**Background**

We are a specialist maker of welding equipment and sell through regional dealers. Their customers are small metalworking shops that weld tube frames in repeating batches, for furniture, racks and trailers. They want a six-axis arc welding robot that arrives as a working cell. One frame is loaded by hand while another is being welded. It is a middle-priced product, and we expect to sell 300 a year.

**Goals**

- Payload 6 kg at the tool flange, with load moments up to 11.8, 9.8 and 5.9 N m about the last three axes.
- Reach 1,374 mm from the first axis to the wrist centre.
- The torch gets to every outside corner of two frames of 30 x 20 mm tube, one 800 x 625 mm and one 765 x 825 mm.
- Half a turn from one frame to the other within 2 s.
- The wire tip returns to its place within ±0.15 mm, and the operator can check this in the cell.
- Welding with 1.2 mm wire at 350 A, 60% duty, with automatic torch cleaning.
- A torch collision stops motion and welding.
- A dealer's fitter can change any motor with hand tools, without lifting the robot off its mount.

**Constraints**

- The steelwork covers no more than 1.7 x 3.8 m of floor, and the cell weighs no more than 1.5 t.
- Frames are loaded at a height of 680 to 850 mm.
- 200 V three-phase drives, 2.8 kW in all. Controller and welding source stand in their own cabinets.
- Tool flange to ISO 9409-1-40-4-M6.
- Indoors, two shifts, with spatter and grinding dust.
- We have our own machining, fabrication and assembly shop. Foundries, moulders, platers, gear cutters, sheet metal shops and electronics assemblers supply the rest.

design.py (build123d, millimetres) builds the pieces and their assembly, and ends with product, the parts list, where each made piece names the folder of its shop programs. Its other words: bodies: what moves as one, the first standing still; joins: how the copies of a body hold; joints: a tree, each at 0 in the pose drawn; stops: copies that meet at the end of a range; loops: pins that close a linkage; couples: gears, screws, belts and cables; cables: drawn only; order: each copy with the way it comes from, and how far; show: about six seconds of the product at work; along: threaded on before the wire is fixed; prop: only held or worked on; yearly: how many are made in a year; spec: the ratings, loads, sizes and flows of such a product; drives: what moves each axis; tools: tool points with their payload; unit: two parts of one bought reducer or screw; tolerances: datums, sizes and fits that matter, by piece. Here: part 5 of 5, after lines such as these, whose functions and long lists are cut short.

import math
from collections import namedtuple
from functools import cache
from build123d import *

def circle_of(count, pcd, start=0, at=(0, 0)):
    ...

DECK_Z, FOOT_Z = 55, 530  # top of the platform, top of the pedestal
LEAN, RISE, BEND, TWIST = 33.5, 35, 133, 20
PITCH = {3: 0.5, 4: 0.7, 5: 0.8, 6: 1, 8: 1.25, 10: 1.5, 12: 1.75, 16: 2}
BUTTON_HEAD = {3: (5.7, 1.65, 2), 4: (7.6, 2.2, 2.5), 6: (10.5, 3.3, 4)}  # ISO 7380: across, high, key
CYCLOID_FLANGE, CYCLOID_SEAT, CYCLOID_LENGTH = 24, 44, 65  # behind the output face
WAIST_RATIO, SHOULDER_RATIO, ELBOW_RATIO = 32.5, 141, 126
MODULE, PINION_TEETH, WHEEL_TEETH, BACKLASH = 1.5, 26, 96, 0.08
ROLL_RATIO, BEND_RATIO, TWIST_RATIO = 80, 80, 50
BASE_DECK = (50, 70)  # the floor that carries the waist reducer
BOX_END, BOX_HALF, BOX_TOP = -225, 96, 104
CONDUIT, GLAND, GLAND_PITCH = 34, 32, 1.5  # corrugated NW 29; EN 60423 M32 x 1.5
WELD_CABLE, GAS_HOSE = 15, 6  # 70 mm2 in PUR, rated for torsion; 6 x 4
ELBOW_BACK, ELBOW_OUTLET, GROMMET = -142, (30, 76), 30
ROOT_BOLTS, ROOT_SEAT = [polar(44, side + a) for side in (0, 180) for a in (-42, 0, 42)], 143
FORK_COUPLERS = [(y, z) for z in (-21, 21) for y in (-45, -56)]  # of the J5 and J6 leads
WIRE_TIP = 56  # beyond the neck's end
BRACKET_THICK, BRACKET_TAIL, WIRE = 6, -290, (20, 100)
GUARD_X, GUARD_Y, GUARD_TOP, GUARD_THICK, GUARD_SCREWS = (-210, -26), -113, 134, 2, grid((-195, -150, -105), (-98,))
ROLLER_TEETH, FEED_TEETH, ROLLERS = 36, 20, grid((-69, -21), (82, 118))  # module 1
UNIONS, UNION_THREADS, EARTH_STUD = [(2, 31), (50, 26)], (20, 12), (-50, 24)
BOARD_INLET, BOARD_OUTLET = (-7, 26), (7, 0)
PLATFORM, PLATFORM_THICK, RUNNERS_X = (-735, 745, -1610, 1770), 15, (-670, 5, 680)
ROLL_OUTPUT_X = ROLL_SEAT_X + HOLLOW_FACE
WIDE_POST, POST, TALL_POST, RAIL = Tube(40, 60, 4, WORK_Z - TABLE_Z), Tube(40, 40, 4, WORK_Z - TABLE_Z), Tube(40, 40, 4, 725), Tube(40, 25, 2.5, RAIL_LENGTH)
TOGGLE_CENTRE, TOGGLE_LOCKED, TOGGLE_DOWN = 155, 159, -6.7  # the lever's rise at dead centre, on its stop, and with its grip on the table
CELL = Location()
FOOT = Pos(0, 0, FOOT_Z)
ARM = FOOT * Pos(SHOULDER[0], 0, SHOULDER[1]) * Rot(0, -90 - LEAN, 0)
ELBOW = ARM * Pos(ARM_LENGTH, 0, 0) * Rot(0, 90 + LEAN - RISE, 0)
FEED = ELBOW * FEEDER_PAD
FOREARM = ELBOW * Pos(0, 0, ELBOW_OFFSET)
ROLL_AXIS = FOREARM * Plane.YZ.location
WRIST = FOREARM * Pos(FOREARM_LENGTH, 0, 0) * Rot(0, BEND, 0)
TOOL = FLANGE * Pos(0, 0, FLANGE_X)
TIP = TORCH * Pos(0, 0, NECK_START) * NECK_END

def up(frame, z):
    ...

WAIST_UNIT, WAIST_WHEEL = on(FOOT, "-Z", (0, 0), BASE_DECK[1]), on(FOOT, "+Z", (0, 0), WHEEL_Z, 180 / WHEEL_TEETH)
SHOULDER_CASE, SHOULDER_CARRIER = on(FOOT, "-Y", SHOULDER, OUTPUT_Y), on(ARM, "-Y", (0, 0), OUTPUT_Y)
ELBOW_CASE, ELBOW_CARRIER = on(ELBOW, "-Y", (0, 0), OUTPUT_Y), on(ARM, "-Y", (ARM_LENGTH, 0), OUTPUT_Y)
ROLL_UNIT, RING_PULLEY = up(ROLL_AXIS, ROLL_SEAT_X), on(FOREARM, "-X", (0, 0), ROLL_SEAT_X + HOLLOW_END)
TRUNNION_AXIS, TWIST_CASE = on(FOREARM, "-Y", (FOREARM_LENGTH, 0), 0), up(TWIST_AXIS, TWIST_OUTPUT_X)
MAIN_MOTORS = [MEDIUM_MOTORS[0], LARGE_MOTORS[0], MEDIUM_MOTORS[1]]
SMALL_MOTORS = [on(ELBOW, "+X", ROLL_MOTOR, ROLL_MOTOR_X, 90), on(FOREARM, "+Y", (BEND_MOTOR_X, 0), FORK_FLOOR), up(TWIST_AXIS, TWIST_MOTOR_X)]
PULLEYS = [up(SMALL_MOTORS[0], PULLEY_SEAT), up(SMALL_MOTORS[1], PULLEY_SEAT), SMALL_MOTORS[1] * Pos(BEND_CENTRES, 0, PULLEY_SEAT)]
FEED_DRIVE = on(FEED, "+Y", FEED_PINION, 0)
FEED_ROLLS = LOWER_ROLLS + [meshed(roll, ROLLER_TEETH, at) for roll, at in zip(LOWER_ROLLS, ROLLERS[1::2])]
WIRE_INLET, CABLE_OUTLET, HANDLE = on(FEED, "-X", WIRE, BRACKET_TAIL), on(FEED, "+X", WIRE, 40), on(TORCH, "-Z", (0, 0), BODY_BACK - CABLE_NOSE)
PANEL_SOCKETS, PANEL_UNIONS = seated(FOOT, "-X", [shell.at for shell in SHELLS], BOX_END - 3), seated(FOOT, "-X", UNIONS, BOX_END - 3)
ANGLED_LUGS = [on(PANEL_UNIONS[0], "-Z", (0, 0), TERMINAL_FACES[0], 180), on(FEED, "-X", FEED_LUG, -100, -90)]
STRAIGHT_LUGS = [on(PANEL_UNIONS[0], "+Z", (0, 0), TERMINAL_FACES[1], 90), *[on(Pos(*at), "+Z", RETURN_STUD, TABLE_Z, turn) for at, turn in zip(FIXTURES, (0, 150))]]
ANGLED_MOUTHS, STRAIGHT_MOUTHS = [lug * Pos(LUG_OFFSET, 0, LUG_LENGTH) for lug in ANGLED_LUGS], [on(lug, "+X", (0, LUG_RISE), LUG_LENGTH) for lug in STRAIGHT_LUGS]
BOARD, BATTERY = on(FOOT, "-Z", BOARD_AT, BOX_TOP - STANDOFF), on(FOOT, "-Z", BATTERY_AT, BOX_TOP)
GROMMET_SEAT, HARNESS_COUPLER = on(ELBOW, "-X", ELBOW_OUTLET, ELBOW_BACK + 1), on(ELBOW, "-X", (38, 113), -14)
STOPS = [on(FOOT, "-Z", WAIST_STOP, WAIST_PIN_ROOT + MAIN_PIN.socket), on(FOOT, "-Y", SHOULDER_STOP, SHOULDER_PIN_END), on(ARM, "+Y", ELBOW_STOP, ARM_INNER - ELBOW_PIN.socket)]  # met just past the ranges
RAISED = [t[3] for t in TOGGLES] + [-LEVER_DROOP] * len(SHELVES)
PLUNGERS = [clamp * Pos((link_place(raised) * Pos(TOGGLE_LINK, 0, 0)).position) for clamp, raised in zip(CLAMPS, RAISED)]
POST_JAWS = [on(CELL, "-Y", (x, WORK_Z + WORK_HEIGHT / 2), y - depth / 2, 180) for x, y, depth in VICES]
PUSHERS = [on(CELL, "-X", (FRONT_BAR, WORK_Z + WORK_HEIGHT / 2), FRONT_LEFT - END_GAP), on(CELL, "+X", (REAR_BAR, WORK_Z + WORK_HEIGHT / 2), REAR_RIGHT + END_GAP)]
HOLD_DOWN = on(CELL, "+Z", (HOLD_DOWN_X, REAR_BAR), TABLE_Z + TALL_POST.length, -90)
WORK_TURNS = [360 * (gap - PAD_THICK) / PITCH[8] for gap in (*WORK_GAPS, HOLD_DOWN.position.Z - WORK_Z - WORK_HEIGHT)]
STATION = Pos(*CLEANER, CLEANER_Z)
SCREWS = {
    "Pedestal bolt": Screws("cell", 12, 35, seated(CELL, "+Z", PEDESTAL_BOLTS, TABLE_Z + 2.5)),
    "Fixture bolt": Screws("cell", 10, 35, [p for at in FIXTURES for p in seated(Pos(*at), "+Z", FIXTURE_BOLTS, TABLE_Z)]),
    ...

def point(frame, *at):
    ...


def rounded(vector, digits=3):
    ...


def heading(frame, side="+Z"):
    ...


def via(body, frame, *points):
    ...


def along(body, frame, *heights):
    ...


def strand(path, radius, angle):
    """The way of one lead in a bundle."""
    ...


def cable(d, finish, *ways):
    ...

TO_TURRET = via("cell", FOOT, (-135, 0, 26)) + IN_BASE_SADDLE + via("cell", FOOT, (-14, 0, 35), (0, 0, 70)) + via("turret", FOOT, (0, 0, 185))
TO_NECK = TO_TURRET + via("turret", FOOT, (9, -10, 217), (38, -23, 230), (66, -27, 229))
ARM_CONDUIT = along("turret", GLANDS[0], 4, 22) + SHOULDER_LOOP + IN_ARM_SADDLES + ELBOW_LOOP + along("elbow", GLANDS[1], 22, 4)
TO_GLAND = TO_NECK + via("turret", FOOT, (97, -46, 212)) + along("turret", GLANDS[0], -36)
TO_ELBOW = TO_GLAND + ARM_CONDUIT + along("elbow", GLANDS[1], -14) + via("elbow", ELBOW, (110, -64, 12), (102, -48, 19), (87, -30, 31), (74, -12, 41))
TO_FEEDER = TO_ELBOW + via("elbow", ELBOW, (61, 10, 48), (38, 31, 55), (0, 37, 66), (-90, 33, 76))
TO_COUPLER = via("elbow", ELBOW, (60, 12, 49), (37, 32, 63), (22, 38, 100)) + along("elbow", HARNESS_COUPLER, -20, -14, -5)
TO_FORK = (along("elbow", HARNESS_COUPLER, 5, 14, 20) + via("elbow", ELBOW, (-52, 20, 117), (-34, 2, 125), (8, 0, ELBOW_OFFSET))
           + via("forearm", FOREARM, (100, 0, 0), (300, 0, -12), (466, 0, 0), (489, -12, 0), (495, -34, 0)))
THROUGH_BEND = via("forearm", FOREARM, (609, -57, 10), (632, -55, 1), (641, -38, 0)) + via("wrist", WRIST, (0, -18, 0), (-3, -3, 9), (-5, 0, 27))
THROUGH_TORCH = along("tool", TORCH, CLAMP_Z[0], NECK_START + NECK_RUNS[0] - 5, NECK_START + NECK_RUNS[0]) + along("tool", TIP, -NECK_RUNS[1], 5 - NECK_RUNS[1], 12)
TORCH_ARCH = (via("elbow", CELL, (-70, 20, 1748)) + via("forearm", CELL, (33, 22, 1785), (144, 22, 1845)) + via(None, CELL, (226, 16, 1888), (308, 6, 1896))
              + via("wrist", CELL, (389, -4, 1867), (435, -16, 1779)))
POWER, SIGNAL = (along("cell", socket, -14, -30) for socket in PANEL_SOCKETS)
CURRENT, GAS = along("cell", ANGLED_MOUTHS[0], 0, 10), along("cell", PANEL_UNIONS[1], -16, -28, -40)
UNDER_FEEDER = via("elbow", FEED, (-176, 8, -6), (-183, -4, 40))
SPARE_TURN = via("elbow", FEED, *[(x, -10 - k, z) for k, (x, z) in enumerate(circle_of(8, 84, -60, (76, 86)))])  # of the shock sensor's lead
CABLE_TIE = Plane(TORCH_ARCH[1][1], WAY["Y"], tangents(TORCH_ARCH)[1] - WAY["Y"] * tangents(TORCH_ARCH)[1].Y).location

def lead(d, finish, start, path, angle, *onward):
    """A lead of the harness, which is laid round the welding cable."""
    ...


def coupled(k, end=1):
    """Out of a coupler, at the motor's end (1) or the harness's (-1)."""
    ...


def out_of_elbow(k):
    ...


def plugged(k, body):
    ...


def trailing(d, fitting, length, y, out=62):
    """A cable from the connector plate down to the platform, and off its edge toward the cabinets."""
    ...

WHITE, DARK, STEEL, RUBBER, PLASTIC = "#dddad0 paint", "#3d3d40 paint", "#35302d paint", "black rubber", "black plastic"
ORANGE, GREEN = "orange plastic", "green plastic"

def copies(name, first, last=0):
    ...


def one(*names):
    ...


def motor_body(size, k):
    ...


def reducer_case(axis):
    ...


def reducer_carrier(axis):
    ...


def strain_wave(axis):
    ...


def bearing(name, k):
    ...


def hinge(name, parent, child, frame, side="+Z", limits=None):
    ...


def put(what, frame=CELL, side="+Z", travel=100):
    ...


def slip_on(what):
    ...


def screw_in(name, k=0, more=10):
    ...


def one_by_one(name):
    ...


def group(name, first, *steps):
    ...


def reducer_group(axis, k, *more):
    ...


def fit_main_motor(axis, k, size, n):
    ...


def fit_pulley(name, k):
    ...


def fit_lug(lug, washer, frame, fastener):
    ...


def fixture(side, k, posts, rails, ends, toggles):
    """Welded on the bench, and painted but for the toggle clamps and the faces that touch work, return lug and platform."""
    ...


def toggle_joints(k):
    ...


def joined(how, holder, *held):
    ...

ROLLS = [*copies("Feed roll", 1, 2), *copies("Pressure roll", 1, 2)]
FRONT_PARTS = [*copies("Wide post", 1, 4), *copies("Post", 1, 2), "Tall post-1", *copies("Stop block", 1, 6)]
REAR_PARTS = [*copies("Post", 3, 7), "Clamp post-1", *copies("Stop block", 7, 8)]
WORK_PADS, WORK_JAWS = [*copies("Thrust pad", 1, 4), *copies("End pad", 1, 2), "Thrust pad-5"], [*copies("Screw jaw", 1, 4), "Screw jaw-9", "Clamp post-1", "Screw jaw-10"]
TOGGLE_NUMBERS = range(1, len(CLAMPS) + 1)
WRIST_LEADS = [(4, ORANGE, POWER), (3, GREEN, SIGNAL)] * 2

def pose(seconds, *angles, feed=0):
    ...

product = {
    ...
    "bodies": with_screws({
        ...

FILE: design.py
        "arm": [*one("Main arm", "Arm cover", "Elbow buffer"), "Stop pin-3", *copies("Shoulder washer plate", 1, 3), *copies("Elbow washer plate", 1, 3),
                *reducer_carrier("Shoulder"), *reducer_carrier("Elbow"), *copies("Reducer dowel", 2, 3), *copies("Grease plug", 4, 5), *copies("Conduit saddle", 1, 2), *copies("Hub O-ring", 1, 2)],
        "elbow": [*one("Elbow housing", "Elbow cover", "Elbow O-ring", "Harness coupler", "Grommet", "Roll circular spline", "Roll belt", "Roll motor bracket", "Bearing cap", "Roll seal"),
                  *one("Feeder bracket", "Feeder guard", "Feeder frame", "Feeder motor", "Feeder encoder", "Gas valve", "Wire inlet", "Torch cable plug"), *copies("Insulator", 1, 4),
                  *one("Feeder terminals", "Roll cover", "Motor insulator"), *copies("Insulating bush", 1, 3), "Angled lug-2", "Lug washer-2", "Torch cable nut-2",
                  *reducer_case("Elbow"), *motor_body("Medium", 2), *motor_body("Small", 1), "Motor plug-3", "Encoder plug-3", "Medium flange O-ring-2", "Support bearing outer ring-2", "Conduit gland-2", "Union nut-2", "Grease plug-6", *one("Lead coupler", "Encoder coupler")],
        "forearm": [*one("Forearm", "Roll spindle", "Roll flexspline", "Cable liner", "Forearm dowel", "Bend circular spline", "Bend belt", "Bend motor plate", "Trunnion", "Trunnion bearing inner ring", "Trunnion bearing balls"),
                    *motor_body("Small", 2), *copies("Fork cover", 1, 2), "Support bearing inner ring-2", "Support bearing balls-2", *copies("Lead coupler", 2, 3), *copies("Encoder coupler", 2, 3), *copies("Forearm washer", 1, len(ROOT_BOLTS))],
        "wrist": [*one("Wrist housing", "Bend flexspline", "Trunnion bearing outer ring", "Motor adapter", "Twist circular spline"), *motor_body("Small", 3)],
        "tool": one("Tool flange", "Twist flexspline", "Tool dowel", "Insulating disc", "Shock sensor", "Sensor nose", "Torch bracket", "Torch clamp", "Torch body", "Torch neck", "Tip holder", "Contact tip",
                    "Clamp bush", "Neck sleeve", "Nozzle sleeve", "Gas nozzle", "Torch cable end", "Torch cable nut", "End cover") + copies("Disc washer", 1, 4) + copies("Mount dowel", 1, 4),
        "waist input": one("Waist reducer input", "Waist wheel", "Support bearing inner ring", "Support bearing balls"),
        "waist rotor": one("Medium motor rotor", "Shaft key", "Input pinion", "End washer", "Pinion screw"),
        "shoulder rotor": ["Large motor rotor-1", "Shaft key-2", "Input pinion-2", "End washer-2", "Pinion screw-2", "Shoulder reducer input-1"],
        "elbow rotor": ["Medium motor rotor-2", "Shaft key-3", "Input pinion-3", "End washer-3", "Pinion screw-3", "Elbow reducer input-1"],
        "roll input": one("Roll wave generator", "Ring pulley"),
        "roll rotor": one("Small motor rotor", "Roll pulley", "Pulley spacer", "Pulley washer", "Pulley screw"),
        "bend input": ["Bend wave generator-1", "Bend pulley-2", "Pulley washer-3", "Pulley screw-3"],
        "bend rotor": ["Small motor rotor-2", "Bend pulley-1", "Pulley spacer-2", "Pulley washer-2", "Pulley screw-2"],
        "twist rotor": ["Small motor rotor-3", "Twist wave generator-1"],
        **{f"work screw {k}": list(pair) for k, pair in enumerate(zip([*copies("Work screw", 1, 6), "Hold-down screw-1"], WORK_PADS), 1)},
        **{f"toggle {parts[0]} {k}": [f"Toggle {part}-{k}" for part in parts] for k in TOGGLE_NUMBERS for parts in (("lever", "grip"), ("link",), ("plunger",))},
        "feed pinion": one("Feeder shaft", "Pinion hub", "Feed pinion"),
        **{f"feed roll {k}": [roll] for k, roll in enumerate(ROLLS, 1)},
    }),
    "joins": [
        *joined("weld", "Platform-1", copies("Runner", 1, 3), copies("Cross member", 1, 4)), *joined("weld", "Pedestal column-1", one("Pedestal foot", "Pedestal top")), *joined("weld", "Cleaner post-1", one("Cleaner foot", "Cleaner top")),
        *joined("weld", "Fixture plate-1", FRONT_PARTS, copies("Toggle clamp", 1, 5)), *joined("weld", "Fixture plate-2", REAR_PARTS, copies("Toggle clamp", 6, 7)),
        *joined("weld", "Rail-1", copies("Wide post", 1, 2), copies("Tube rest", 1, 2)), *joined("weld", "Rail-2", copies("Post", 3, 4), copies("Tube rest", 3, 4)), *joined("weld", "Rail-3", copies("Post", 3, 4)),
        *joined("weld", "Stop block-9", "Wide post-1", "Toggle clamp-8"), *joined("weld", "Stop block-10", "Wide post-2", "Toggle clamp-9"),
        *[[f"{part}-{k}", post, "weld"] for k, post in enumerate(FRONT_PARTS[:2] + REAR_PARTS[:2], 1) for part in ("Screw jaw", "Locator")],
        *joined("weld", "Rail-1", copies("Screw jaw", 5, 6)), *joined("weld", "Rail-2", copies("Screw jaw", 7, 8)),
        *joined("weld", "Outrigger-1", "Wide post-1", "Screw jaw-9"), *joined("weld", "Stop bracket-1", "Wide post-2", "Locator-5"), ["Spike-1", "Tall post-1", "weld"],
        *joined("weld", "Outrigger-2", "Post-5", "Locator-6"), *joined("weld", "Clamp post-1", "Screw jaw-10", "Weld nut-1"),
        *[["Front work frame-1", post, "rests"] for post in FRONT_PARTS[:6]], *[["Rear work frame-1", post, "rests"] for post in REAR_PARTS[:5]],
        ["Cable tube-1", "Base-1", "press"], *joined("press", "Pedestal top-1", copies("Foot dowel", 1, 2)),
        *[[f"Reducer dowel-{k}", f"{axis} reducer carrier-1", "press"] for k, axis in enumerate(("Waist", "Shoulder", "Elbow"), 1)],
        *joined("press", "Turret-1", "Waist seal-1", copies("Stop pin", 1, 2)), *joined("press", "Stop pin-3", one("Main arm", "Elbow buffer")), ["Support bearing inner ring-1", "Waist reducer input-1", "press"],
        *[[f"Buffer-{k}", f"Stop pin-{k}", "press"] for k in (1, 2)], ["Grommet-1", "Elbow housing-1", "snap"], ["Roll seal-1", "Bearing cap-1", "press"], ["End cover-1", "Twist flexspline-1", "press"],
        *joined("press", "Roll spindle-1", "Support bearing inner ring-2", "Cable liner-1"), ["Forearm dowel-1", "Forearm-1", "press"], ["Tool dowel-1", "Tool flange-1", "press"],
        ["Trunnion bearing inner ring-1", "Trunnion-1", "press"], *joined("press", "Sensor nose-1", copies("Mount dowel", 1, 2)), *joined("press", "Torch clamp-1", copies("Mount dowel", 3, 4)),
        ["Battery-1", "Battery holder-1", "snap"], ["Terminal boot-1", "Lug nut-2", "press"], ["Clamp bush-1", "Torch clamp-1", "clamp"], ["Torch body-1", "Clamp bush-1", "press"],
        *joined("solder", "Torch neck-1", one("Torch body", "Tip holder")),  # hard silver solder, 650 C, by flame; the neck is changed as one with its body and bush
    ],
    "joints": [
        hinge("waist", "cell", "turret", up(FOOT, BASE_DECK[1] + CYCLOID_SEAT), "+Z", (-170, 170)),
        hinge("shoulder", "turret", "arm", up(SHOULDER_CASE, -CYCLOID_SEAT), "-Z", (LEAN - 90, LEAN + 155)),
        hinge("elbow", "arm", "elbow", up(ELBOW_CASE, -CYCLOID_SEAT), "+Z", (LEAN - RISE - 85, LEAN - RISE + 180)),  # with the arm over 45 degrees back, the controller's J2 and J3 interlock keeps the feeder's tail off turret and base
        hinge("roll", "elbow", "forearm", up(ROLL_AXIS, ROLL_OUTPUT_X), "+Z", (-180, 180)),
        hinge("bend", "forearm", "wrist", WRIST, "+Y", (-110 - BEND, 170 - BEND)),  # the robot's own range; each tool has its limits in the controller, this torch 155 degrees
        hinge("twist", "wrist", "tool", TWIST_CASE, "+Z", (-360 - TWIST, 360 - TWIST)),  # likewise; the torch cable's limit is 200 degrees each way
        *[hinge(name, parent, name, frame) for name, parent, frame in (
            ("waist input", "turret", WAIST_WHEEL), ("waist rotor", "turret", MAIN_MOTORS[0]), ("shoulder rotor", "turret", MAIN_MOTORS[1]), ("elbow rotor", "elbow", MAIN_MOTORS[2]), ("roll input", "elbow", ROLL_UNIT),
            ("roll rotor", "elbow", SMALL_MOTORS[0]), ("bend input", "forearm", PULLEYS[2]), ("bend rotor", "forearm", SMALL_MOTORS[1]), ("twist rotor", "wrist", SMALL_MOTORS[2]))],
        hinge("wire feed", "elbow", "feed pinion", FEED_DRIVE, "-Z"),
        *[hinge(f"feed roll {k}", "elbow", f"feed roll {k}", up(place, WIRE[0]), "-Z") for k, place in enumerate(FEED_ROLLS, 1)],
        *[hinge(f"work screw {k}", "cell", f"work screw {k}", up(jaw, POST.wall / 2), limits=(0, turn)) | {"type": "screw", "pitch": PITCH[8]} for k, (jaw, turn) in enumerate(zip([*POST_JAWS, PUSHERS[0], up(PUSHERS[1], TALL_POST.w), HOLD_DOWN], WORK_TURNS), 1)],
        *[joint for k in TOGGLE_NUMBERS for joint in toggle_joints(k)],
    ],
    "stops": [*[{"joint": f"work screw {k}", "at": turn, "between": [pad, jaw]} for k, (turn, pad, jaw) in enumerate(zip(WORK_TURNS, WORK_PADS, WORK_JAWS), 1)],
              *[{"joint": f"toggle lever {k}", "at": TOGGLE_LOCKED - raised, "between": [f"Toggle lever-{k}", f"Toggle clamp-{k}"]} for k, raised in enumerate(RAISED, 1)]],
    "loops": [{"between": [f"toggle link {k}", f"toggle plunger {k}"], "at": rounded(pin.position, 4), "axis": heading(pin, "+Y")} for k, pin in enumerate(PLUNGERS, 1)],
    "couples": [
        {"follows": "waist input", "drive": "waist", "ratio": WAIST_RATIO, "between": one("Waist reducer input", "Waist reducer carrier"), "unit": True},
        {"follows": "waist rotor", "drive": "waist input", "ratio": WHEEL_TEETH / PINION_TEETH, "between": one("Input pinion", "Waist wheel")},
        *[{"follows": f"{axis.lower()} rotor", "drive": axis.lower(), "ratio": ratio, "between": one(f"{axis} reducer input", f"{axis} reducer carrier"), "unit": True}
          for axis, ratio in (("Shoulder", SHOULDER_RATIO), ("Elbow", ELBOW_RATIO))],
        *[{"follows": follows, "drive": axis.lower(), "ratio": -ratio, "between": one(f"{axis} wave generator", f"{axis} flexspline"), "unit": True}
          for follows, axis, ratio in (("roll input", "Roll", ROLL_RATIO), ("bend input", "Bend", BEND_RATIO), ("twist rotor", "Twist", TWIST_RATIO))],
        {"follows": "roll rotor", "drive": "roll input", "between": one("Roll pulley", "Ring pulley"), "belt": "Roll belt-1"},
        {"follows": "bend rotor", "drive": "bend input", "between": copies("Bend pulley", 1, 2), "belt": "Bend belt-1"},
        *[{"follows": f"feed roll {k}", "drive": "wire feed", "ratio": -FEED_TEETH / ROLLER_TEETH, "between": [f"Feed roll-{k}", "Feed pinion-1"]} for k in (1, 2)],
        *[{"follows": f"feed roll {k + 2}", "drive": f"feed roll {k}", "ratio": -1, "between": [f"Pressure roll-{k}", f"Feed roll-{k}"]} for k in (1, 2)],
    ],
    "drives": [  # motor torque times ratio, at 80% through a cycloid and 70% through a strain wave, and no more than the reducer bears
        {"joint": "waist", "by": ["Medium motor stator-1", "Medium motor rotor-1"], "rated": 230, "peak": 680, "speed": 170, "brake": True},
        {"joint": "shoulder", "by": ["Large motor stator-1", "Large motor rotor-1"], "rated": 358, "peak": 1020, "speed": 190, "brake": True},
        {"joint": "elbow", "by": ["Medium motor stator-2", "Medium motor rotor-2"], "rated": 240, "peak": 610, "speed": 190, "brake": True},
        {"joint": "roll", "by": ["Small motor stator-1", "Small motor rotor-1"], "rated": 17, "peak": 43, "speed": 370, "brake": True},
        {"joint": "bend", "by": ["Small motor stator-2", "Small motor rotor-2"], "rated": 15, "peak": 29, "speed": 375, "brake": True},
        {"joint": "twist", "by": ["Small motor stator-3", "Small motor rotor-3"], "rated": 11, "peak": 23, "speed": 600, "brake": True},
        {"joint": "wire feed", "by": ["Feeder motor-1", "Feeder shaft-1"], "rated": 1.3, "peak": 3, "speed": 2100},
    ],
    "tools": [{"on": "Tool flange-1", "at": rounded(TOOL.position), "payload_kg": 6}],  # within 11.8, 9.8 and 5.9 N m and 0.30, 0.25 and 0.06 kg m2 about J4, J5 and J6
    # Supply rails; the controller and the welding source stand in cabinets of their own.
    #   200 V three-phase from six servo amplifiers, by the power socket: J1 and J3 4 A (12 A peak), J2 6.6 A (20 A, two contacts a phase), J4 to J6 1.1 A (3.3 A).
    #     The controller has the breakers and fuses of this and the next three rails.
    #   Earth, by the power socket: to the connector plate's stud and the turret's screw, both on bare metal, and by a core of each orange lead to its motor's case and link.
    #   24 V 5 A from the controller, by the power socket: six brakes of 0.3 to 0.8 A, each on its relay output and two cores of its motor's orange lead;
    #     the feeder's motor, 3.5 A, on a chopper with its own 24 V supply and orange lead.
    #   5 V 1 A from the controller, by the signal socket: six absolute encoders and the feeder's, each on a green lead to its amplifier's serial input.
    #   24 V 0.5 A by the signal socket and the grey lead to the feeder's insulated terminal block: the gas valve on a transistor output, the shock sensor in the stop chain.
    #   24 V 1 A by the cleaner's own lead: two outputs for its air valves (6 bar; clamp, reamer and spray; cutter), one input from its clamp's switch.
    #   3.6 V 0.4 mA from the cell, by the battery board's fuse and the signal socket's back: keeps the six encoders' turn counts.
    #   36 V from the welding source, 350 A at 60% duty or 270 A without pause, in 70 mm2 with bolted lugs: by the welding terminal, the feed plate and the torch cable;
    #     it returns through the work and each fixture's own return lead. The feeder's insulators, the wire inlet, the clamp bush and the insulating disc keep it out of the robot;
    #     the motor insulator, the three insulating bushes and the pinion's hub keep it out of the feeder's earthed motor.
    #   The stop buttons of controller and pendant, in series with the shock sensor, drop the amplifiers' contactor, the brake relays, the feeder's supply, the gas valve,
    #     the cleaner's valves and the welding source's enable contact. Holding the pendant's release key bridges the shock sensor alone, to jog the torch free.
    "cables": [
        cable(6, ORANGE, POWER, strand(TO_TURRET, 14, 184), via("turret", FOOT, (-6, -2, 228)), plugged(0, "turret")),
        cable(4, GREEN, SIGNAL, strand(TO_TURRET, 14, 132), via("turret", FOOT, (2, 0, 252)), plugged(1, "turret")),
        cable(6, ORANGE, POWER, strand(TO_NECK, 14, 0), via("turret", FOOT, (110, -2, 234), (140, 24, 242), (157, 42, 254)), plugged(2, "turret")),
        cable(4, GREEN, SIGNAL, strand(TO_NECK, 14, 30), via("turret", FOOT, (106, 2, 240), (135, 36, 246), (156, 64, 258)), plugged(3, "turret")),
        lead(6, ORANGE, POWER, TO_ELBOW, 329, via("elbow", ELBOW, (82, 0, 34)), plugged(4, "elbow")),
        lead(4, GREEN, SIGNAL, TO_ELBOW, 26, via("elbow", ELBOW, (83, 24, 33)), plugged(5, "elbow")),
        lead(4, ORANGE, POWER, TO_ELBOW, 54, via("elbow", ELBOW, (66, 8, 46), (36, 34, 68)), coupled(0, -1)[::-1]),
        lead(3, GREEN, SIGNAL, TO_ELBOW, 80, via("elbow", ELBOW, (66, 10, 48), (36, 42, 68)), coupled(1, -1)[::-1]),
        cable(4, ORANGE, coupled(0), via("elbow", ELBOW, (-56, 18, 82))),
        cable(3, GREEN, coupled(1), via("elbow", ELBOW, (-72, 34, 88), (-80, 13, 80))),
        *[lead(d, finish, start, TO_ELBOW, 106 + 26 * k, strand(TO_COUPLER, 3.3, 90 * k)) for k, (d, finish, start) in enumerate(WRIST_LEADS)],
        *[cable(d, finish, strand(TO_FORK, 3.3, 90 * k), via("forearm", FOREARM, (505, y + 1, 0.7 * z)), coupled(k + 2, -1)[::-1]) for k, ((d, finish, _), (y, z)) in enumerate(zip(WRIST_LEADS, FORK_COUPLERS))],
        cable(4, ORANGE, coupled(2), via("forearm", FOREARM, (601, -45, -8), (587, -45, 4), (534, -45, 2))),
        cable(3, GREEN, coupled(3), via("forearm", FOREARM, (599, -56, -10), (587, -54, 0), (534, -49, -2))),
        cable(4, ORANGE, coupled(4), strand(THROUGH_BEND, 2, 90)),
        cable(3, GREEN, coupled(5), strand(THROUGH_BEND, 2, 270)),
        lead(4, ORANGE, POWER, TO_FEEDER, 209, out_of_elbow(0), via("elbow", FEED, (-176, 0, -14), (-162, -52, 22), (-156, -66, 59))),
        lead(3, GREEN, SIGNAL, TO_FEEDER, 234, out_of_elbow(1), via("elbow", FEED, (-182, -6, -12), (-188, -56, 26), (-188, -66, 63))),
        lead(4, "grey plastic", SIGNAL, TO_FEEDER, 259, out_of_elbow(2), via("elbow", FEED, (-150, 18, -16), (-152, 12, 20), (-134, 16, 41), (-122, 16, 41))),
        lead(GAS_HOSE, PLASTIC, GAS, TO_FEEDER, 291, out_of_elbow(3), via("elbow", FEED, (-214, 20, -14), (-234, 20, -13))),
        cable(WELD_CABLE, RUBBER, CURRENT, TO_FEEDER[1:], out_of_elbow(4), UNDER_FEEDER, along("elbow", ANGLED_MOUTHS[1], 4, 0)),
        cable(GAS_HOSE, RUBBER, via("elbow", FEED, (-296, 20, -13), (-310, 16, -12), (-316, -16, 4), (-270, -22, 70), (-130, -14, 122), (-100, -14, 122))),
        cable(3, "grey plastic", via("elbow", FEED, (-122, 22, 41), (-140, 22, 41), (-184, 16, 30), (-194, 10, 4), (-204, -4, -14), (-230, -18, -17), (-250, -18, -17))),
        *[cable(1.5, finish, via("cell", BATTERY, (0, 27.5 * end, 12.5), (0, 27.5 * end, 22), (10, 24, 31 - end)), along("cell", BOARD * Pos(BOARD_INLET[0] - end, BOARD_INLET[1]), 16, 1.6))
          for finish, end in (("red plastic", 1), (PLASTIC, -1))],
        cable(4, "grey plastic", via("cell", BOARD, (*BOARD_OUTLET, 1.6), (*BOARD_OUTLET, 14)), via("cell", FOOT, (-178, 16, 66)), SIGNAL[::-1]),
        cable(CONDUIT, RUBBER, ARM_CONDUIT),
        cable(CONDUIT, RUBBER, TO_NECK[1:]),  # a greased spiral wrap, held in the base's saddle, keeps the twisting harness off the tube's ends and the turret's port
        cable(GROMMET, RUBBER, along("elbow", GROMMET_SEAT, 3, 12), via("elbow", FEED, (-160, 21, -20))),  # wraps the feeder's leads
        cable(8, RUBBER, via("turret", FOOT, (-152, -50, 335), (-168, -68, 334), (-191, -85, 292), (-140, -110, 243), (-55, -140, 235), (33, -186, 277)),  # bonds the feeder's guard to the turret; without its lugs and its ties to the conduit
              via("arm", ARM, (62, -206, 74), (110, -178, 76), (180, -177, 94), (300, -177, 100), (345, -177, 102), (390, -170, 107), (430, -164, 108), (470, -176, 89), (505, -197, 74), (546, -185, 66)), via("elbow", FEED, (-24, -146, -30), (-12, -120, 85), (-13, -106, 130), (-26, -100, GUARD_TOP + 5), (-38, -98, GUARD_TOP + 4))),
        cable(28, RUBBER, along("elbow", CABLE_OUTLET, 190, 215), TORCH_ARCH, along("tool", HANDLE, 118, 58)),
        cable(6, RUBBER, via("elbow", FEED, (-104, 19, 38), (-90, 19, 38), (10, 19, 38), (30, 16, 38), (64, -2, 39)), SPARE_TURN, via("elbow", CELL, (-153, -18, 1576), (-100, -12, 1644), (-34, -6, 1705)),
              strand(TORCH_ARCH, 17, 180)[1:], via("tool", TOOL, (24, 66, 0), (24, 58, 44), (16.5, 40, 53))),
        cable(4, PLASTIC, via("forearm", CABLE_TIE, *circle_of(8, 38, 90, (-3, 0)), (-3, 19), (-22, 24))),  # ties that lead to the torch cable

        cable(14, "#7a2a1e plastic", along("elbow", WIRE_INLET, 28, 60), via("elbow", CELL, (-565, 20, 1096)), via(None, CELL, (-598, 20, 880), (-638, 30, 580)),  # the wire's conduit, 2.7 m: its slack serves the waist's whole swing
              via("cell", CELL, (-740, 60, 410), (-890, 100, 235), (-1215, 180, 55), (-1430, 350, 9), (-1400, 640, 7), (-1120, 760, 7), (-800, 620, 7))),
        cable(4.5, "steel", along("elbow", CABLE_OUTLET, -20, 190, 215), TORCH_ARCH, along("tool", HANDLE, 118, 58), THROUGH_TORCH),  # the wire's liner, from the feed rolls to the contact tip
        cable(1.2, "copper", along("elbow", WIRE_INLET, 28), along("elbow", CABLE_OUTLET, -20)),
        cable(1.2, "copper", along("tool", TIP, 42, WIRE_TIP)),
        trailing(20, PANEL_SOCKETS[0], 62, -70), trailing(20, PANEL_SOCKETS[1], 62, 130), trailing(16, STRAIGHT_MOUTHS[0], 0, -20, out=2), trailing(10, PANEL_UNIONS[1], 28, 40),
        lead(3, PLASTIC, POWER, TO_GLAND + ARM_CONDUIT[:2], 0, via("turret", FOOT, (102, -148, 226)), along("turret", SCREWS["Earth screw"].places[0], 16, BUTTON_HEAD[6][1] / 2)),
        cable(3, "yellow plastic", POWER, via("cell", FOOT, (-186, -50, 44), (-204, *EARTH_STUD), (BOX_END + 7, *EARTH_STUD))),
        cable(16, RUBBER, along("cell", STRAIGHT_MOUTHS[1], 0, 20), via("cell", CELL, (77, -512, 94), (128, -384, 110), (-3, -244, 130), (-284, -190, 120), (-520, -170, 72), (PLATFORM[0], -170, DECK_Z + 10))),  # welding returns
        cable(16, RUBBER, along("cell", STRAIGHT_MOUTHS[2], 0, 20), via("cell", CELL, (-340, 1215, 84), (-520, 1210, 86), (-630, 1200, 68), (PLATFORM[0], 1200, DECK_Z + 10))),
        cable(8, RUBBER, via("cell", STATION, (-4, -30, 26), (-4, -42, 26), (12, -66, 8), (44, -66, -50), (83, -66, -264), (133, -75, -403), (195, -80, -500), (215, 0, -570), (215, 160, -581))),  # the cleaner's lead
        cable(6, "grey plastic", via("cell", STATION, (-24, -30, 26), (-24, -42, 26), (-24, -62, 4), (-6, -58, -83), (50, -54, -240), (124, -54, -356), (178, -54, -440), (188, -20, -560), (190, 160, -582))),  # its air hose
        cable(4, "yellow plastic", via("cell", STATION, (-1, -58, 230), (10, -58, 218), (32, -58, 204), (68, -56, 222), (80, -46, 256), (72, -36, 266))),  # air from the nozzle clamp to the spray head
    ],
    "order": [
        {"put": copies("Runner", 1, 3)}, put(copies("Cross member", 1, 4)), put("Platform-1"),
        group("pedestal", "Pedestal foot-1", put("Pedestal column-1"), put("Pedestal top-1"), put(copies("Foot dowel", 1, 2))), put("@pedestal"), put(copies("Pedestal washer", 1, 4), travel=20), screw_in("Pedestal bolt"),

        reducer_group("Waist", 1, put("Waist wheel-1"), screw_in("Wheel screw"), put(bearing("Support", 1))),
        group("connector plate", "Connector plate-1", put(one("Panel socket", "Signal socket", "Gas union"), side="-X"), put(one("Welding terminal", "Terminal stud"), side="-X"), screw_in("Socket screw"),
              screw_in("Earth stud"), put(one("Terminal nut", "Union nut", "Earth nut"), side="+X"), *fit_lug("Angled lug-1", 1, ANGLED_LUGS[0], "Lug nut-1")),
        group("box lid", "Box lid-1", put([*copies("Standoff", 1, 4), "Battery holder-1"], side="-Z"), screw_in("Standoff screw"), screw_in("Holder screw"), put(one("Battery board", "Battery"), side="-Z"), screw_in("Board screw")),
        group("base", "Base-1", put("Cable tube-1", travel=160), put("Base O-ring-1", travel=160), put("Conduit saddle-3", side="-Z"), screw_in("Base saddle screw"),
              put("@connector plate", side="-X"), screw_in("Connector plate screw"), put("@box lid"), screw_in("Lid screw")),
        group("waist", "Turret-1", put("@waist reducer", side="-Z", travel=130), screw_in("Waist case bolt"), put("Stop pin-1", STOPS[0]), put("Buffer-1", STOPS[0], travel=40),
              put("@base", side="-Z", travel=210), screw_in("Waist carrier bolt")),
        put("@waist"), *[put(washer, travel=20) for washer in copies("Foot washer", 1, 4)], *one_by_one("Foot bolt"), put("Waist seal-1", travel=30), put(["Grease plug-1", "Grease plug-3"], travel=20), put("Grease plug-2", side="+Y", travel=40),
        *fit_main_motor("Waist", 1, "Medium", 1),

        reducer_group("Shoulder", 2), put("@shoulder reducer", side="-Y"), screw_in("Shoulder case bolt"), *fit_main_motor("Shoulder", 2, "Large", 1),
        put("Stop pin-2", STOPS[1]), put(["Buffer-2", "Conduit gland-1"], side="-Y"), screw_in("Earth screw"),
        group("main arm", "Main arm-1", put([*copies("Hub O-ring", 1, 2), "Stop pin-3"], side="+Y"), put("Elbow buffer-1", side="+Y")),
        put("@main arm", side="-Y"), put(copies("Shoulder washer plate", 1, 3), side="-Y"), screw_in("Shoulder hub bolt"),

        reducer_group("Elbow", 3),
        group("elbow", "Elbow housing-1", put("@elbow reducer", side="-Y"), screw_in("Elbow case bolt"), put("Conduit gland-2", side="-Y"), put("Grease plug-6", ELBOW, "-Z"), screw_in("Blanking screw"), put("Grommet-1", ELBOW, "-X")),
        put("@elbow", side="+Y"), put(copies("Elbow washer plate", 1, 3), side="-Y"), screw_in("Elbow hub bolt"), put(copies("Grease plug", 4, 5), side="-Y"), *fit_main_motor("Elbow", 3, "Medium", 2),

        group("roll reducer", strain_wave("Roll"), put("Ring pulley-1", RING_PULLEY), screw_in("Ring pulley screw")), put("@roll reducer", ROLL_AXIS, travel=110), screw_in("Roll case screw"),
        group("bearing cap", "Bearing cap-1", put("Roll seal-1", ROLL_AXIS, "-Z")), put("@bearing cap", ROLL_AXIS), screw_in("Bearing cap screw"),
        group("spindle", "Roll spindle-1", put(bearing("Support", 2), ROLL_AXIS, "-Z"), put("Cable liner-1", ROLL_AXIS, travel=130)), put("@spindle", ROLL_AXIS, travel=130), screw_in("Spindle screw"),
        group("roll motor", [*motor_body("Small", 1), "Small motor rotor-1"], put("Roll motor bracket-1", ROLL_AXIS), screw_in("Roll motor screw"), *fit_pulley("Roll pulley-1", 1)),
        put("@roll motor", side="+Y"), slip_on("Roll belt-1"), screw_in("Roll bracket screw"),
        group("forearm", "Forearm-1", put("Forearm dowel-1", ROLL_AXIS, "-Z", 20)), put("@forearm", ROLL_AXIS),
        *[put(washer, ROLL_AXIS, travel=10) for washer in copies("Forearm washer", 1, len(ROOT_BOLTS))], *one_by_one("Forearm bolt"),

        put("Wrist housing-1", ROLL_AXIS, travel=130), put(strain_wave("Bend"), side="+Y"), screw_in("Bend case screw"), screw_in("Wrist screw"),
        group("trunnion", "Trunnion-1", put(bearing("Trunnion", 1), side="+Y")), put("@trunnion", side="-Y"), screw_in("Trunnion screw"), *fit_pulley("Bend pulley-2", 3),
        group("bend motor", [*motor_body("Small", 2), "Small motor rotor-2"], put("Bend motor plate-1", side="+Y"), screw_in("Bend motor screw"), *fit_pulley("Bend pulley-1", 2)),
        put("@bend motor", side="+Y", travel=120), slip_on("Bend belt-1"), screw_in("Bend plate screw"),

        group("twist motor", [*motor_body("Small", 3), "Small motor rotor-3"], put("Motor adapter-1", TOOL), screw_in("Twist motor screw")), put("@twist motor", TOOL, travel=110),
        put(strain_wave("Twist"), TOOL), screw_in("Twist case screw", more=30), screw_in("Generator screw", more=20), put("End cover-1", TOOL),
        group("tool flange", "Tool flange-1", put("Tool dowel-1", TOOL, travel=20)), put("@tool flange", TOOL), screw_in("Flange screw", more=30),

        group("arm cover", "Arm cover-1", put(copies("Conduit saddle", 1, 2), side="-Y"), screw_in("Saddle screw")), put("@arm cover", side="+Y", travel=60), screw_in("Arm cover screw"),
        *fit_lug("Straight lug-1", 3, STRAIGHT_LUGS[0], "Lug nut-2"), put(one("Terminal boot", "Cable plug", "Signal plug"), side="-X"),
        put(one("Harness coupler", "Lead coupler", "Encoder coupler"), side="+Y"), put(copies("Lead coupler", 2, 3) + copies("Encoder coupler", 2, 3), side="-Y"),
        put("Waist cover-1", travel=160), screw_in("Waist cover screw"), put("Shoulder cover-1", side="+Y", travel=140), screw_in("Shoulder cover screw"), put("Elbow cover-1", side="+Y"), screw_in("Elbow cover screw"),
        put("Fork cover-1", side="+Y"), screw_in("Belt cover screw"), put("Fork cover-2", side="-Y"), screw_in("Lead cover screw"),

        group("feeder bracket", "Feeder bracket-1", put("Gas valve-1", FEED, "-Z"), screw_in("Valve screw"), put("Wire inlet-1", WIRE_INLET), put("Union nut-2", WIRE_INLET, "-Z"), put(copies("Insulator", 1, 4), FEED)),
        put("@feeder bracket", FEED), screw_in("Feeder bracket bolt"),
        group("feeder", ["Feeder frame-1", *ROLLS], put("Feeder terminals-1", FEED, travel=20), screw_in("Terminal block screw"), put(copies("Insulating bush", 1, 3), side="+Y"), put("Motor insulator-1", side="-Y"),
              put(one("Feeder motor", "Feeder encoder", "Feeder shaft", "Pinion hub", "Feed pinion"), side="-Y"), screw_in("Feeder motor screw", more=70), put("Roll cover-1", side="+Y"), screw_in("Roll cover screw")),
        put("@feeder", FEED), screw_in("Feeder screw"), *fit_lug("Angled lug-2", 2, ANGLED_LUGS[1], "Feeder lug bolt-1"), put("Feeder guard-1", side="-Y"), screw_in("Guard screw"),

        put("Insulating disc-1", TOOL), put(copies("Disc washer", 1, 4), TOOL), screw_in("Disc screw", more=30), put(one("Shock sensor", "Sensor nose"), TOOL), *one_by_one("Sensor screw"),
        put(copies("Mount dowel", 1, 2), TOOL), put("Torch bracket-1", TOOL), screw_in("Torch bracket screw"),
        group("torch", "Torch neck-1", put("Tip holder-1", TIP), put("Torch body-1", TOOL, "-Z"), put("Clamp bush-1", TOOL, "-Z"), {"put": ["Neck sleeve-1"], "along": "Torch neck-1"},
              put("Nozzle sleeve-1", TIP), put("Contact tip-1", TIP), put("Gas nozzle-1", TIP)),
        group("torch clamp", "Torch clamp-1", put(copies("Mount dowel", 3, 4), TOOL, "-Y")), put("@torch clamp", TOOL, "+Y"), screw_in("Clamp screw"), put("@torch", TOOL), screw_in("Pinch screw"),
        put(one("Torch cable end", "Torch cable nut"), HANDLE, travel=30), put(["Torch cable plug-1", "Torch cable nut-2"], CABLE_OUTLET),

        fixture("front", 1, FRONT_PARTS, put(["Rail-1", *copies("Stop block", 9, 10)], side="-Y"), one("Stop bracket", "Spike"), (1, 2, 3, 4, 5, 8, 9)),
        fixture("rear", 2, REAR_PARTS, put(copies("Rail", 2, 3), side="-Y"), one("Weld nut"), (6, 7)),
        put("@front fixture"), put("@rear fixture"), screw_in("Fixture bolt"), *[step for k in (1, 2) for step in fit_lug(f"Straight lug-{k + 1}", k + 3, STRAIGHT_LUGS[k], f"Return bolt-{k}")],
        group("cleaner stand", "Cleaner foot-1", put("Cleaner post-1"), put("Cleaner top-1")), put("@cleaner stand"), screw_in("Stand bolt"),
        put(one("Cleaner body", "Nozzle clamp", "Spray head")), screw_in("Cleaner screw"), put("Cleaner reamer-1", side="+X"), screw_in("Reamer screw"), put(one("Wire cutter", "Cutter jaws"), side="+X"), screw_in("Cutter screw"),
        put("Spray bottle-1", side="-Z", travel=20), *one_by_one("Work screw"), *[{"put": [pad], "path": [rounded(-12 * Vector(heading(jaw))), [0, 0, 40] if k < 5 else [0, -40, 0]]} for k, (pad, jaw) in enumerate(zip(WORK_PADS, POST_JAWS + PUSHERS))],
        put(copies("Lock nut", 1, 5), travel=20), screw_in("Rest screw"), screw_in("Guide screw"),
        put("Front work frame-1"), {"put": ["Rear work frame-1"], "path": [[0, 0, 26], [-30, 0, 0], [0, 0, 60]]}, put("Thrust pad-5", side="-Y"), screw_in("Hold-down screw"),
    ],
    "show": [
        pose(1.1, -116, 38, -20, 20, -89, -29), pose(0.2, -115, 41.7, -26.4, 21.1, -98.8, -27.8), pose(0.5, -113.4, 40.4, -28, 21.3, -99.5, -27.5, feed=600), pose(0.2, -114, 37, -22, 20, -90, -29),
        pose(2.3, 141, -5, -52, -24, -70, 8), pose(0.2, 139.7, -3.7, -61.2, -25.1, -80.7, 8.2), pose(0.5, 138.5, -6.6, -62.7, -25.6, -79.3, 8.6, feed=1200), pose(0.2, 140, -8, -54, -25, -69, 8),
        pose(1.3, 0, 0, 0, 0, 0, 0),
    ],
    "spec": {"grams": 1285000, "volts": 200, "watts": 2800,
             "flows": [{"of": "shielding gas", "bar": 0.2, "in": rounded(point(HANDLE, 0, 0, 54)), "out": rounded(point(TIP, 5.7, 0, 36)), "bore": 2}]},
}
